**Product**
A children's chalkboard easel: one-sided, standing on the floor, folding flat.

**Who needs it and why**
- Nurseries and families with children from about three years old.
- They want a board that a child can use standing up and that an adult can put away behind a door.

**Use**
- Indoors, on level floors; chalk, wiped with felt.
- An adult opens and folds it without tools. No loose parts.
- Once open it stays open, also when lifted or knocked.

**Size and mass**
- Clear drawing surface at least 500 x 350 mm, matt green, lying between 500 and 1,050 mm above the floor.
- Takes up no more than 700 mm (width) x 720 mm (depth) of floor.
- Folds to 50 mm thick or less.
- No more than 2.1 kg.

**Loads**
- Standing free, it does not tip under a firm chalk stroke of 8 N on the middle of the board, or 5 N at its corners.
- We would also like it to stand a 20 N shove on the middle of the board.
- With the easel held, 20 N on an upper corner of the board does no damage.
- It carries 50 N straight down from hands at the middle of the top edge, even on a slippery floor.
- Shoved at the foot as if to fold it while locked, it bears 60 N.
- It stays upright on a 10 degree slope, whichever way it faces.

**Safety**
- EN 71, paints included.
- No fastener's point or end stands out of the surface.
- No moving gap at the board's top edge, where children hold on, may reach 5 mm.

**Making it**
- 20,000 a year.
- Our maker produces wooden toys and school boards, working in jigs. No moulds or dies will be made for this product.
- Paint goes on in batches of one colour, without masking.

## Design

**What will push it over**

The easel has to be light, and that sets most of the problem. At about 2 kg it weighs some 20 N, so a child's hand is a large force beside it. The feet must stand wide within 700 x 720 mm, and little mass can go into anything that doesn't hold the board or the stance.

Four legs would resist a push at the corners better. But a second rear leg of 30 x 20 mm pine adds about 0.3 kg, and the pair needs a rail between them, which takes the easel past 2.1 kg. I choose a tripod: two front legs in an A that carry the board, and one rear leg, with a crossbar at its foot.

The front legs splay 14.5 degrees each, which puts the feet 627 mm apart overall, close to the board's width. The frame leans 18 degrees and the rear leg opens 36 degrees from it, so both slope alike. The rear foot then ends level with the front feet when folded, within a few millimetres. Open, the easel is 651 mm deep.

Adding up the pieces gives 1.97 kg (19.4 N), with the centre of mass about 290 mm behind the front feet and 600 mm up. A push on the middle of the board passes 593 mm above the rear foot, and the weight acts 360 mm in front of it: 19.4 x 360 / 593 = 12 N. A push on an upper corner passes 770 mm above it: 19.4 x 360 / 770 = 9 N. That covers the 8 N stroke on the middle and the 5 N at the corners, but not the 20 N shove. Even at 2.1 kg and 720 mm deep I reach only about 16 N, and the longer rear leg would stick out past the front feet when folded. It stays a miss: 20 N takes (20 x 593 - 19.4 x 360) / 640 = 7.6 N, or 0.8 kg, of ballast at the front feet, far past 2.1 kg. Is the shove worth that to the buyer?

On a slope, the nearest edge of the stance lies 283 mm from the centre of mass. Against a height of 600 mm that gives 25 degrees; on a bare rear foot it would be about 16.

The crossbar is there for a child who hangs on the board. Without it the easel weighs 18.6 N and tips over the line from a front foot to the rear foot, so a pull straight down near an upper corner would do it at about 18.6 x 175 / 84 = 39 N. A bar 500 mm long brings that corner just inside the feet, for 0.08 kg. At the board's very edge, 17 mm outside them, it still takes 19.4 x 283 / 17 = 320 N to tip it.

**A board that overhangs its legs**

The board is 600 x 400 mm with 25 mm corners. Its upper corners reach far beyond the legs: a push 25 mm in from both edges acts 205 mm from the leg. If a strip 120 mm wide carries 20 N there, 4 mm MDF sees 20 x 205 / (120 x 4² / 6) = 13 MPa, about half of what it bears. In 3 mm the figure is 23 MPa, and the corner gives 2.4 times as much. A 6 mm board adds 0.36 kg and breaks the mass limit. So it is 4 mm MDF, painted all over so that it stays flat.

Glued and pinned to both legs, the panel also closes the triangle, so the frame needs no crossbar. A pine cleat, 10 mm thick, ties the legs above it and laps 15 mm over its top edge. It covers the upper pins and keeps the edge from peeling away.

**Folding flat, without a finger trap from above**

A rear leg folded behind the front legs would stack up 10 + 20 + 25 + 5 = 60 mm with cleat and brace. It must lie between them. The A is narrow at the top, so the pivot sits 88 mm below the apex, where there are 43.5 mm between the legs for a 30 mm leg. A 10 mm nylon spacer on each side is let into a flat seat in the front leg. Folded, the easel is 40 mm thick, and the rear leg rests against the panel's lower edge. The crossbar is let into the leg's back, so it adds no thickness, and it goes in between the front legs with 25 mm free at each end, too wide to trap a finger.

The pivot lies almost level with the cleat's top edge. The rear leg's heel is rounded at 8 mm about the bolt, whose axis is 10 mm behind the cleat, so the gap there stays between 2.0 and 2.2 mm at every angle. The end above the pivot is bevelled to stand parallel to the board when open, and clears the front legs by just over 1 mm.

**Holding it open both ways**

With hands on the top edge and a slippery floor, the rear foot carries about 32 N, 316 mm behind the pivot. A stop at the leg's tip, 21 mm from the bolt, would take 32 x 316 / 21 = 480 N and prise at the cleat. A cord lower down would stop the leg spreading, but not closing.

I use a V of 5 mm steel wire, hinged in both front legs 290 mm below the apex. Its nose drops into a slot in the back of the rear leg. It acts 196 mm from the pivot, so it carries 32 x 316 / 196 = 52 N. The slot runs square to the brace, so neither pull nor push drives the nose out. To fold, an adult lifts the nose out; on opening it rides up the leg's back and drops in by its own weight. Each end turns in a blind hole with 1 mm of end play, which takes up the scatter of bent wire and keeps the brace captive.

The slot is cut where the rear leg bends most. That leg is therefore 25 mm deep against 20 for the front legs, and the 8 mm slot leaves 17. A 60 N shove at the foot gives 60 x 691 / (30 x 17² / 6) = 29 MPa. A 20 mm batten would leave 12 mm and twice the stress.

**What the shop asks of the shapes**

At 20,000 a year, sawing, routing and boring in jigs suit every wooden piece.

- **Legs:** pine battens, all 30 mm wide, grain lengthwise, crosscut and then routed. The front legs are bored on a sloped fixture, because their seats must be square to the bolt in slanted sides. The rear leg's hole, slot, tip and rebate for the crossbar are cut lying on its side, with rounded lips in place of feather edges.
- **Panel:** routed from stock sheet, outside radii only.
- **Cleat:** a strip with a rebate open at both ends, with 0.2 mm of room for paint and glue.
- **Crossbar:** a 30 x 12 mm pine strip, its lower edge bevelled to stand flat on the floor, all edges rounded at 2 mm.
- **Brace:** four bends in one plane, all at 12 mm radius, then zinc plated.

The legs, crossbar, cleat and panel are painted before assembly, so nothing is masked. The glue is an MS polymer, which holds on paint. Bolt, lock nut, washers, spacers, staples and pins are bought.

**Putting it together**

The crossbar is glued and stapled to the rear leg first. The M5 x 90 bolt goes through the left leg with its washer, then a spacer. The rear leg follows with the brace lying in its slot, then the second spacer and the right leg. The lock nut is run up until the end play is gone, before the panel ties the legs. A fine-wire staple joins the tips from behind. The panel is glued and pinned, and the cleat glued and stapled over it.

**Check against the brief**

- Drawing surface: met, in matt green chalkboard paint, 600 x 385 mm below the cleat, about 370 mm of it clear above the two lower pin heads, with the board from 566 to 947 mm above the floor.
- Floor space: met, 627 x 651 mm.
- Folded thickness: met, 40 mm.
- Mass: 1.97 kg against 2.1 kg, but not yet sure. The easel holds about 2.3 litres of pine, so battens 60 kg/m³ denser than reckoned add 0.14 kg. The pine needs a top density, worked out with paint, glue, catch, finger guard and foot pads weighed in.
- Chalk strokes without tipping: met, 12 N on the middle against 8 N, and 9 N at the worst corner against 5 N.
- 20 N shove on the middle: missed, it tips at 12 N.
- 20 N on a held corner: met by the estimate of 13 MPa; to be confirmed on samples.
- 50 N on the top edge: met. Even with each half of the V taken as a free crank, the wire sees 26 x 81 / 12.3 = 171 MPa, and C45 yields at about 340 MPa even when only normalised.
- 60 N at the locked foot: to be tested. Clear pine bears over twice the 29 MPa, but this shove puts the slotted side in tension, so the notch's effect has to be worked out first, and the batten kept free of knots there. The brace takes about 310 N. Free to spread, its wire would see 155 x 81 / 12.3 = 1,020 MPa and yield, but the holes' floors stop each end after about 1 mm, which adds only 3 x 206,000 x 2.5 x 1 / 203² = 37 MPa. The load still bends the knees: if it bears on the wire's very ends, 32 mm further out, they see 155 x 32 / 12.3 = 400 MPa, which cold-drawn C45 should bear.
- 10 degree slope: met, about 25.
- Opening and folding: met, by hand and with no loose parts.
- Stays open: met when lifted, missed when knocked hard. The brace holds both ways, with about half a degree of play, but only its weight keeps the nose in the slot. It needs a sprung catch, whose force, travel and release have yet to be worked out and tried.
- Gap at the top edge: met for a finger that comes from above, 2.2 mm at most. Missed from behind: level with the board's top edge, 17 mm below the pivot, the gap between panel and rear leg opens to 10 + 17 x tan 36° - 8 / cos 36° = 12 mm. It needs a guard that keeps fingers out at every angle.
- Fastener ends: met. Pins and staples end inside the wood, and the bolt's end lies 3 mm inside the right leg, because the washers' seats are sunk to 80 mm apart. At 90 mm apart a 90 mm bolt would not reach the nut, and a 100 mm bolt would stand 1.3 mm or a little more out of the leg.
- EN 71: to be tested.

Other weak spots remain. On a smooth floor a stroke at an upper corner may swivel the easel before it tips. With the crossbar, it may rock on a rough floor. Both call for soft, gripping pads under the feet, to be tried on such floors. The bar's joint is only glued and stapled: a kick on the bar's end, and a child's weight on a corner of the board, are to be tested. And the rear leg still closes against the back of the panel, so folding stays an adult's job, and the catch must be beyond a small child's strength.

**Still able to fall or fold on a child**

The catch, the finger guard, the foot pads and the ballast are not in the model that follows. The first three hold up its release; the ballast waits for the buyer.

design.py (build123d, millimetres) builds the pieces and their assembly, and ends with product, the parts list, where each made piece names the folder of its shop programs. Its other words: bodies: what moves as one, the first standing still; joins: how the copies of a body hold; joints: a tree, each at 0 in the pose drawn; after: joints that move first; holds_by: the pair that keeps a setting, or hand, or load; lifted: off the floor for this move; stops: copies that meet at the end of a range; order: each copy with the way it comes from, and how far; show: about six seconds of the product at work; carries: the load of its use; yearly: how many are made in a year; spec: the ratings, loads, sizes and flows of such a product.

FILE: design.py
"""Children's tripod chalkboard easel."""
from math import asin, atan, cos, degrees, radians, sin, tan

from build123d import *


# Stance
HEIGHT = 1100  # apex to feet, along the front of the frame
SPLAY = 14.5  # each front leg, from the middle line
LEAN = 18  # frame, from upright
OPENING = 36  # rear leg, from the frame

# Battens of the legs
LEG_W = 30
LEG_T = 20  # front legs, front to back
REAR_T = 25  # rear leg, deeper because the brace's slot is cut into it
LEG_EDGE_R = 2  # eased long edges
LEG_CORNER_R = 3
APEX_TRIM = 1  # off each inner top corner, so that the tips meet on a flat

# Crossbar, let into the back of the rear foot: long enough that a pull straight down, 25 mm in from the board's side, falls inside the feet
BAR_L, BAR_H, BAR_T = 500, 30, 12
BAR_STAPLE_PITCH = 18

# Panel
PANEL_W, PANEL_H, PANEL_R = 600, 400, 25
PANEL_T = 4  # stock sheet, thick enough for the free upper corners
PANEL_DROP = 105  # top edge, below the apex
PANEL_EDGE_R = 1  # eased front edge

# Cleat
CLEAT_L, CLEAT_TOP_L, CLEAT_H = 214, 160, 30
CLEAT_T = 10
CLEAT_DROP = 90  # top edge, below the apex
CLEAT_TOE = 3  # blunt end under each slope
CLEAT_CORNER_R = 2
CLEAT_EDGE_R = 1  # eased front edge
REBATE_PLAY = 0.2  # over the panel's face and edge and the crossbar's top edge, for paint and glue

# Pivot: level with the cleat's top edge, so that no finger gap opens or closes there
PIVOT_DROP = 88  # below the apex
BOLT_D, BOLT_L, BOLT_HOLE_D = 5, 90, 5.2  # ISO 4762 M5; the hole is snug in all three legs
BOLT_HEAD_D, BOLT_HEAD_H, BOLT_KEY = 8.5, 5, 4
NUT_FLATS, NUT_H, NUT_COLLAR_D, NUT_COLLAR_H = 8, 4.7, 7.5, 1.5  # ISO 10511 M5
WASHER_D, WASHER_BORE, WASHER_T = 10, 5.3, 1  # ISO 7089 M5
SPACER_D, SPACER_L = 12, 10  # stock spacer with the washer's bore
SEAT_D = 13  # counterbores on both sides of each front leg; takes an 8 mm socket
GRIP = 80  # between the washers' seats, sunk so that the bolt passes the nut and still ends inside the leg
HEEL_R = 8  # pivot to the rear leg's front face and to its bevel, which stands parallel to the board when open
TIP_RISE = 21  # rear leg's tip, above the pivot

# Brace: a wire V, hinged in both front legs, whose nose drops into a slot in the back of the rear leg
WIRE_D, WIRE_BEND_R, WIRE_CHAMFER = 5, 12, 0.5
BRACE_DROP = 290  # its hinge, below the apex
BRACE_ANGLE = 40  # to the rear leg
BRACE_W, BRACE_KNEES, BRACE_NOSE = 192, 129, 45  # across its ends, at the wide end of the V, at the narrow end
BRACE_HOLE_D, BRACE_END_PLAY = 5.5, 1  # blind holes, which keep it captive; the play at each end takes up the bent wire's scatter
SLOT_W, SLOT_LIP_R = 6, 1  # the slot runs square to the brace, so that it holds both ways
SLOT_SINK = 5  # middle of the wire, under the leg's back

# Staples and panel pins
PROUD = 0.2  # of the crowns and heads that show
STAPLE_CROWN, STAPLE_PITCH, STAPLE_INSET = 10, 80, 7
STAPLE_L, STAPLE_WIRE = 18, 1.5
APEX_STAPLE = (12.8, 12, 0.8)  # crown, length and wire: fine, so that the tips don't split
APEX_STAPLE_DROP = 8  # across the back of the tips
NAIL_HEAD_D, NAIL_PITCH, NAIL_INSET = 2.4, 294, 11
NAIL_D, NAIL_L, NAIL_HEAD_H = 1.4, 15, 1

splay, lean, opening, brace_angle = radians(SPLAY), radians(LEAN), radians(OPENING), radians(BRACE_ANGLE)
rake = opening - lean  # rear leg, from upright
REAR_BACK = REAR_T - HEEL_R  # pivot to the rear leg's back
SEAT_X = LEG_W / 2 + SPACER_L
BRACE_FLOOR_X = BRACE_W / 2 + BRACE_END_PLAY
REBATE_H, REBATE_DEPTH = CLEAT_DROP + CLEAT_H - PANEL_DROP + REBATE_PLAY, PANEL_T + REBATE_PLAY
FRONT_L = HEIGHT / cos(splay)
UP, DOWN = (Align.CENTER, Align.CENTER, Align.MIN), (Align.CENTER, Align.CENTER, Align.MAX)

# The frame's own axes: origin at the apex on the legs' front faces, y up the frame, z toward the child.
FRAME = Plane((0, HEIGHT * sin(lean), HEIGHT * cos(lean)), x_dir=(1, 0, 0), z_dir=(0, -cos(lean), sin(lean))).location
RIGHT = FRAME * Pos(-APEX_TRIM, 0) * Rot(Z=SPLAY)
LEFT = FRAME * Pos(APEX_TRIM, 0) * Rot(Z=-SPLAY)
PIVOT = (FRAME * Pos(0, -PIVOT_DROP, -LEG_T / 2)).position
BRACE = FRAME * Pos(0, -BRACE_DROP, -LEG_T / 2) * Rot(X=OPENING + BRACE_ANGLE)
REAR = Plane(PIVOT, x_dir=(0, sin(rake), -cos(rake)), z_dir=(1, 0, 0)).location
REAR_L = (PIVOT.Z - HEEL_R * sin(rake)) / cos(rake)  # pivot to foot, along the front face
BAR_TOP = REAR_L + REAR_T * tan(rake) - BAR_H  # pivot to the crossbar's top edge, along the rear leg
BAR_FACE = REAR_BACK - BAR_T  # pivot to the crossbar's front face


def leg_middle(drop):
    """How far the middle of a front leg lies from the frame's middle line, so far below the apex."""
    return drop * tan(splay) + LEG_W / 2 / cos(splay) - APEX_TRIM


def across(x, drop):
    """In the right leg's axes: a plane x from the frame's middle line and so far below the apex, facing outward."""
    return Plane(RIGHT.inverse() * FRAME * Pos(x, -drop, -LEG_T / 2) * Rot(Y=90))


def corner(sketch, *points):
    """The vertices of a sketch that lie at these points."""
    return [sketch.vertices().sort_by_distance(p)[0] for p in points]


# The brace and its slot, in the rear leg's axes
BRACE_HINGE = Vector(BRACE_DROP - PIVOT_DROP, 0).rotate(Axis.Z, -OPENING)
BRACE_L = (REAR_BACK - SLOT_SINK - BRACE_HINGE.Y) / sin(brace_angle)
BRACE_WAY, SLOT_WAY = Vector(cos(brace_angle), sin(brace_angle)), Vector(-sin(brace_angle), cos(brace_angle))
SLOT_END = BRACE_HINGE + BRACE_WAY * BRACE_L
SLOT_WALL = SLOT_END + BRACE_WAY * SLOT_W / 2
SLOT_LIP = SLOT_WALL + SLOT_WAY * (REAR_BACK - SLOT_WALL.Y) / SLOT_WAY.Y

# Outlines: front leg and cleat from the front, rear leg's tip from the side
LEG_HEAD = [(0, -APEX_TRIM / sin(splay)), (APEX_TRIM * cos(splay), -APEX_TRIM * sin(splay)), (LEG_W, -LEG_W * tan(splay))]
LEG_FOOT = [(LEG_W, -FRONT_L - LEG_W * tan(splay)), (0, -FRONT_L)]
CLEAT_HALF = [(CLEAT_TOP_L / 2, 0), (CLEAT_L / 2, CLEAT_TOE - CLEAT_H), (CLEAT_L / 2, -CLEAT_H)]
CLEAT_OUTLINE = CLEAT_HALF + [(-x, y) for x, y in reversed(CLEAT_HALF)]
HEEL = (-HEEL_R * tan(opening / 2), -HEEL_R)
TIP = (-HEEL_R * sin(opening) - TIP_RISE * cos(opening), TIP_RISE * sin(opening) - HEEL_R * cos(opening))
REAR_TIP = [HEEL, TIP, (TIP[0] + (REAR_BACK - TIP[1]) * tan(opening), REAR_BACK)]  # its end is square to the bevel, to clear the front legs
BRACE_HALF = [(BRACE_NOSE / 2, -BRACE_L), (BRACE_KNEES / 2, 0), (BRACE_W / 2, 0)]
BRACE_LINE = [(-x, y) for x, y in reversed(BRACE_HALF)] + BRACE_HALF


def make_right_leg():
    """Origin at the inner top corner of the front face; the leg runs down -y."""
    with BuildPart() as leg:
        with BuildSketch(Plane.XZ):
            RectangleRounded(LEG_W, LEG_T, LEG_EDGE_R, align=(Align.MIN, Align.MAX))
        extrude(amount=FRONT_L + LEG_W)
        with BuildSketch() as face:
            Polygon(*reversed(LEG_HEAD + LEG_FOOT), align=None)
            fillet(corner(face, LEG_HEAD[-1], *LEG_FOOT), LEG_CORNER_R)
        extrude(amount=-LEG_T, mode=Mode.INTERSECT)
        split(bisect_by=Plane(RIGHT.inverse()))  # the foot stands flat on the floor
        with BuildSketch(across(SEAT_X, PIVOT_DROP)):  # seat for the spacer
            Circle(SEAT_D / 2)
        extrude(amount=-LEG_W, mode=Mode.SUBTRACT)
        with Locations(across(GRIP / 2 + LEG_W, PIVOT_DROP)):  # bolt, with its head or nut sunk
            CounterBoreHole(BOLT_HOLE_D / 2, SEAT_D / 2, LEG_W)
        with BuildSketch(across(BRACE_FLOOR_X, BRACE_DROP)):  # hinge of the brace
            Circle(BRACE_HOLE_D / 2)
        extrude(amount=-LEG_W, mode=Mode.SUBTRACT)
    return leg.part


def make_left_leg():
    return mirror(make_right_leg(), Plane.YZ)


def make_rear_leg():
    """Origin on the pivot; x runs to the foot, y to the back."""
    foot = REAR_L + (BAR_FACE + HEEL_R) * tan(rake)  # in front of the crossbar
    shoulder = BAR_TOP - REBATE_PLAY
    with BuildPart() as leg:
        with BuildSketch(Plane.YZ.offset(TIP[0])):
            with Locations((-HEEL_R, 0)):
                RectangleRounded(REAR_T, LEG_W, LEG_EDGE_R, align=(Align.MIN, Align.CENTER))
        extrude(amount=foot - TIP[0])
        with BuildSketch() as side:
            Polygon(*reversed(REAR_TIP), (REAR_L, -HEEL_R), (foot, BAR_FACE), (shoulder, BAR_FACE), (shoulder, REAR_BACK), align=None)
            fillet(corner(side, HEEL), HEEL_R)
            fillet(corner(side, *REAR_TIP[1:]), LEG_EDGE_R)
            SlotCenterPoint(SLOT_END + SLOT_WAY * REAR_T, SLOT_END, SLOT_W, mode=Mode.SUBTRACT)  # for the brace
            fillet(corner(side, SLOT_LIP), SLOT_LIP_R)
        extrude(amount=LEG_W / 2, both=True, mode=Mode.INTERSECT)
        with BuildSketch(Plane.XZ) as face:
            with Locations((TIP[0], 0)):
                Rectangle(foot - TIP[0], LEG_W, align=(Align.MIN, Align.CENTER))
            fillet(face.vertices().group_by(Axis.X)[-1], LEG_CORNER_R)
        extrude(amount=REAR_T, both=True, mode=Mode.INTERSECT)
        Hole(BOLT_HOLE_D / 2)
    return leg.part


def make_crossbar():
    """Origin in the middle of the top edge, on the front face; x runs to the floor, y to the back."""
    with BuildPart() as bar:
        with BuildSketch():
            Polygon((0, 0), (BAR_H - BAR_T * tan(rake), 0), (BAR_H, BAR_T), (0, BAR_T), align=None)
        extrude(amount=BAR_L / 2, both=True)
        fillet(bar.edges(), LEG_EDGE_R)
    return bar.part


def make_panel():
    """Origin in the middle of the back."""
    with BuildPart() as panel:
        with BuildSketch():
            RectangleRounded(PANEL_W, PANEL_H, PANEL_R)
        extrude(amount=PANEL_T)
        fillet(panel.edges().group_by(Axis.Z)[-1], PANEL_EDGE_R)
    return panel.part


def make_cleat():
    """Origin in the middle of the top edge, on the back."""
    with BuildPart() as cleat:
        with BuildSketch() as face:
            Polygon(*reversed(CLEAT_OUTLINE), align=None)
            fillet(face.vertices(), CLEAT_CORNER_R)
        extrude(amount=CLEAT_T)
        fillet(cleat.edges().group_by(Axis.Z)[-1], CLEAT_EDGE_R)
        with Locations((0, -CLEAT_H)):  # rebate for the panel
            Box(CLEAT_L, REBATE_H, REBATE_DEPTH, align=(Align.CENTER, Align.MIN, Align.MIN), mode=Mode.SUBTRACT)
    return cleat.part


def make_brace():
    """Origin in the middle of its hinge line; the nose lies toward -y."""
    with BuildPart() as brace:
        with BuildLine():
            FilletPolyline(*BRACE_LINE, radius=WIRE_BEND_R)
        with BuildSketch(Plane.YZ.offset(-BRACE_W / 2)):
            Circle(WIRE_D / 2)
        sweep()
        chamfer(brace.faces().filter_by(Plane.YZ).edges(), WIRE_CHAMFER)
    return brace.part


def make_bolt():
    """Origin under the head; the shank points to -z."""
    with BuildPart() as bolt:
        Cylinder(BOLT_D / 2, BOLT_L, align=DOWN)
        Cylinder(BOLT_HEAD_D / 2, BOLT_HEAD_H, align=UP)
        with BuildSketch(Plane.XY.offset(BOLT_HEAD_H)):
            RegularPolygon(BOLT_KEY / 2, 6, major_radius=False)
        extrude(amount=-BOLT_HEAD_H / 2, mode=Mode.SUBTRACT)
    return bolt.part


def make_lock_nut():
    with BuildPart() as nut:
        with BuildSketch():
            RegularPolygon(NUT_FLATS / 2, 6, major_radius=False)
        extrude(amount=NUT_H)
        Cylinder(NUT_COLLAR_D / 2, NUT_H + NUT_COLLAR_H, align=UP)
        Hole(BOLT_D / 2)
    return nut.part


def make_ring(d, length):
    """A washer or spacer, standing on z = 0."""
    with BuildPart() as ring:
        Cylinder(d / 2, length, align=UP)
        Hole(WASHER_BORE / 2)
    return ring.part


def make_staple(crown, length, wire):
    """Origin on the face of the wood; the legs point to -z."""
    x, top = (crown - wire) / 2, PROUD - wire / 2
    with BuildPart() as staple:
        with BuildLine():
            FilletPolyline((-x, 0, -length), (-x, 0, top), (x, 0, top), (x, 0, -length), radius=wire)
        with BuildSketch(Plane((-x, 0, -length))):
            Circle(wire / 2)
        sweep()
    return staple.part


def make_panel_pin():
    """Origin on top of the head."""
    with BuildPart() as nail:
        Cylinder(NAIL_D / 2, NAIL_L, align=DOWN)
        Cone(NAIL_D / 2, NAIL_HEAD_D / 2, NAIL_HEAD_H, align=DOWN)
    return nail.part


if __name__ == "__main__":
    spacer, washer = make_ring(SPACER_D, SPACER_L), make_ring(WASHER_D, WASHER_T)
    staple, panel_pin = make_staple(STAPLE_CROWN, STAPLE_L, STAPLE_WIRE), make_panel_pin()
    to_left, to_right = REAR * Rot(X=180), REAR  # z along the pivot, outward
    staples = [FRAME * Pos(side * STAPLE_PITCH / 2, -CLEAT_DROP - STAPLE_INSET, CLEAT_T) for side in (-1, 1)]
    staples += [REAR * Pos(BAR_TOP + BAR_H / 2, REAR_BACK, side * BAR_STAPLE_PITCH / 2) * Rot(X=-90) for side in (-1, 1)]  # crossbar
    lower = (NAIL_PITCH / 2, -PANEL_DROP - PANEL_H + NAIL_INSET, PANEL_T + PROUD)
    upper = (leg_middle(PANEL_DROP + NAIL_INSET), -PANEL_DROP - NAIL_INSET, PANEL_T)  # under the cleat
    panel_pins = [FRAME * Pos(side * x, y, z) for x, y, z in (lower, upper) for side in (-1, 1)]
    assembly = Compound(children=[
        LEFT * make_left_leg(),  # Left leg-1
        RIGHT * make_right_leg(),  # Right leg-1
        REAR * make_rear_leg(),  # Rear leg-1
        REAR * Pos(BAR_TOP, BAR_FACE) * make_crossbar(),  # Crossbar-1
        FRAME * Pos(0, -PANEL_DROP - PANEL_H / 2) * make_panel(),  # Panel-1
        FRAME * Pos(0, -CLEAT_DROP) * make_cleat(),  # Cleat-1
        BRACE * make_brace(),  # Brace-1
        to_left * Pos(Z=GRIP / 2 + WASHER_T) * make_bolt(),  # Pivot bolt-1
        to_right * Pos(Z=GRIP / 2 + WASHER_T) * make_lock_nut(),  # Lock nut-1
        *[side * Pos(Z=GRIP / 2) * washer for side in (to_left, to_right)],  # Washer
        *[side * Pos(Z=LEG_W / 2) * spacer for side in (to_left, to_right)],  # Spacer
        *[place * staple for place in staples],  # Staple
        FRAME * Pos(0, -APEX_STAPLE_DROP, -LEG_T) * Rot(Y=180) * make_staple(*APEX_STAPLE),  # Apex staple-1
        *[place * panel_pin for place in panel_pins],  # Panel pin
    ])

FRONT, BACK = [0, -cos(lean), sin(lean)], [0, cos(lean), -sin(lean)]
FOLDED = -OPENING - degrees(atan((LEG_T / 2 - HEEL_R) / (PANEL_DROP + PANEL_H - PIVOT_DROP)))  # against the panel's lower edge
RAISED = 180 - BRACE_ANGLE - degrees(asin((REAR_BACK + WIRE_D / 2 - BRACE_HINGE.Y) / BRACE_L))  # the nose meets the rear leg again
OUT_OF_SLOT = list(REAR.x_axis.direction * SLOT_WAY.X + REAR.y_axis.direction * SLOT_WAY.Y)
BEHIND_REAR = list(REAR.y_axis.direction)

product = {
    "name": "Children's tripod chalkboard easel",
    "yearly": 20000,
    "pieces": {
        "Left leg": {"folder": "left_leg", "material": "pine", "finish": "#f2d40c paint"},
        "Right leg": {"folder": "right_leg", "material": "pine", "finish": "#f2d40c paint"},
        "Rear leg": {"folder": "rear_leg", "material": "pine", "finish": "#d42f48 paint"},
        "Crossbar": {"folder": "crossbar", "material": "pine", "finish": "#d42f48 paint"},
        # Painted all over, so that it stays flat; the paint is a matt chalkboard grade
        "Panel": {"folder": "panel", "material": "MDF", "finish": "#93c2a2 paint"},
        "Cleat": {"folder": "cleat", "material": "pine", "finish": "#d42f48 paint"},
        "Brace": {"folder": "brace", "material": "steel C45", "finish": "zinc steel"},
        "Pivot bolt": {"bought": f"ISO4762 M{BOLT_D}x{BOLT_L}", "finish": "zinc steel"},
        "Lock nut": {"bought": f"ISO10511 M{BOLT_D}", "finish": "zinc steel"},
        "Washer": {"bought": f"ISO7089 M{BOLT_D}", "finish": "zinc steel"},
        "Spacer": {"bought": "nylon spacer M5, 12 x 10", "material": "PA6", "finish": "white plastic"},
        # Staples and pins are hard-drawn galvanised wire
        "Staple": {"bought": "staple 10 x 18", "material": "mild steel S235", "finish": "zinc steel"},
        "Apex staple": {"bought": "fine-wire staple 12.8 x 12", "material": "mild steel S235", "finish": "zinc steel"},
        "Panel pin": {"bought": "panel pin nail 1.4 x 15", "material": "mild steel S235", "finish": "zinc steel"},
    },
    "bodies": {"frame": [], "rear leg": ["Rear leg-1", "Crossbar-1", "Staple-3", "Staple-4"], "brace": ["Brace-1"]},
    "joins": [
        # MS polymer adhesive, which holds on the painted wood
        *[[piece, leg, "glue"] for piece in ("Panel-1", "Cleat-1") for leg in ("Left leg-1", "Right leg-1")],
        ["Cleat-1", "Panel-1", "glue"],
        ["Crossbar-1", "Rear leg-1", "glue"],
    ],
    # The brace is lifted out of its slot to fold. Let go, it lies on the leg's back, and drops in again as the leg opens
    "joints": [{"name": "fold", "type": "hinge", "on": "frame", "moves": "rear leg", "at": list(PIVOT), "axis": [1, 0, 0],
                "range": [FOLDED, 0], "after": {"release": RAISED}, "holds_by": ["Brace-1", "Rear leg-1"], "lifted": True},
               {"name": "release", "type": "hinge", "on": "frame", "moves": "brace", "at": list(BRACE.position), "axis": [1, 0, 0],
                "range": [0, RAISED], "holds_by": "hand"}],
    "stops": [{"joint": "fold", "at": FOLDED, "between": ["Rear leg-1", "Panel-1"]},
              {"joint": "fold", "at": 0, "between": ["Rear leg-1", "Brace-1"]},
              {"joint": "release", "at": 0, "between": ["Brace-1", "Rear leg-1"]},
              {"joint": "release", "at": RAISED, "between": ["Brace-1", "Rear leg-1"]}],
    "order": [
        {"put": ["Left leg-1"]},
        {"put": ["Washer-1"], "from": [-1, 0, 0], "travel": 30},
        {"put": ["Pivot bolt-1"], "from": [-1, 0, 0], "travel": BOLT_L},
        {"put": ["Spacer-1"], "from": [1, 0, 0], "travel": BOLT_L},
        {"group": "strut", "steps": [{"put": ["Rear leg-1"]},
                                     {"put": ["Crossbar-1"], "from": BEHIND_REAR, "travel": 30},
                                     {"put": ["Staple-3", "Staple-4"], "from": BEHIND_REAR, "travel": 30},
                                     {"put": ["Brace-1"], "from": OUT_OF_SLOT, "travel": 30}]},
        {"put": ["@strut"], "from": [1, 0, 0], "travel": BOLT_L},
        {"put": ["Spacer-2"], "from": [1, 0, 0], "travel": BOLT_L},
        {"put": ["Right leg-1"], "from": [1, 0, 0], "travel": 50},
        {"put": ["Washer-2"], "from": [1, 0, 0], "travel": 30},
        {"put": ["Lock nut-1"], "from": [1, 0, 0], "travel": 30},  # run up until the play is gone, before the panel ties the legs
        {"put": ["Apex staple-1"], "from": BACK, "travel": 30},
        {"put": ["Panel-1"], "from": FRONT, "travel": 30},
        {"put": [f"Panel pin-{n}" for n in (1, 2, 3, 4)], "from": FRONT, "travel": 30},
        {"put": ["Cleat-1"], "from": FRONT, "travel": 30},
        {"put": ["Staple-1", "Staple-2"], "from": FRONT, "travel": 30},
    ],
    "show": [{"move": {"release": RAISED}, "seconds": 1}, {"move": {"fold": -OPENING}, "seconds": 2},
             {"move": {"fold": 0}, "seconds": 2}, {"move": {"release": 0}, "seconds": 1}],
    # Standing free: a firm chalk stroke on the board, and a child's hands on the cleat
    "carries": [{"on": ["Panel-1"], "newtons": 8, "way": BACK}, {"on": ["Cleat-1"], "newtons": 50}],
    # For strength, with the easel held: a push on an upper corner of the board
    "spec": {"size": [630, 650, 1050], "grams": 1970,
             "loads": [{"on": "Panel-1", "newtons": 20, "way": BACK,
                        "at": list((FRAME * Pos(PANEL_W / 2 - PANEL_R, -PANEL_DROP - PANEL_R, PANEL_T)).position)}]},
}
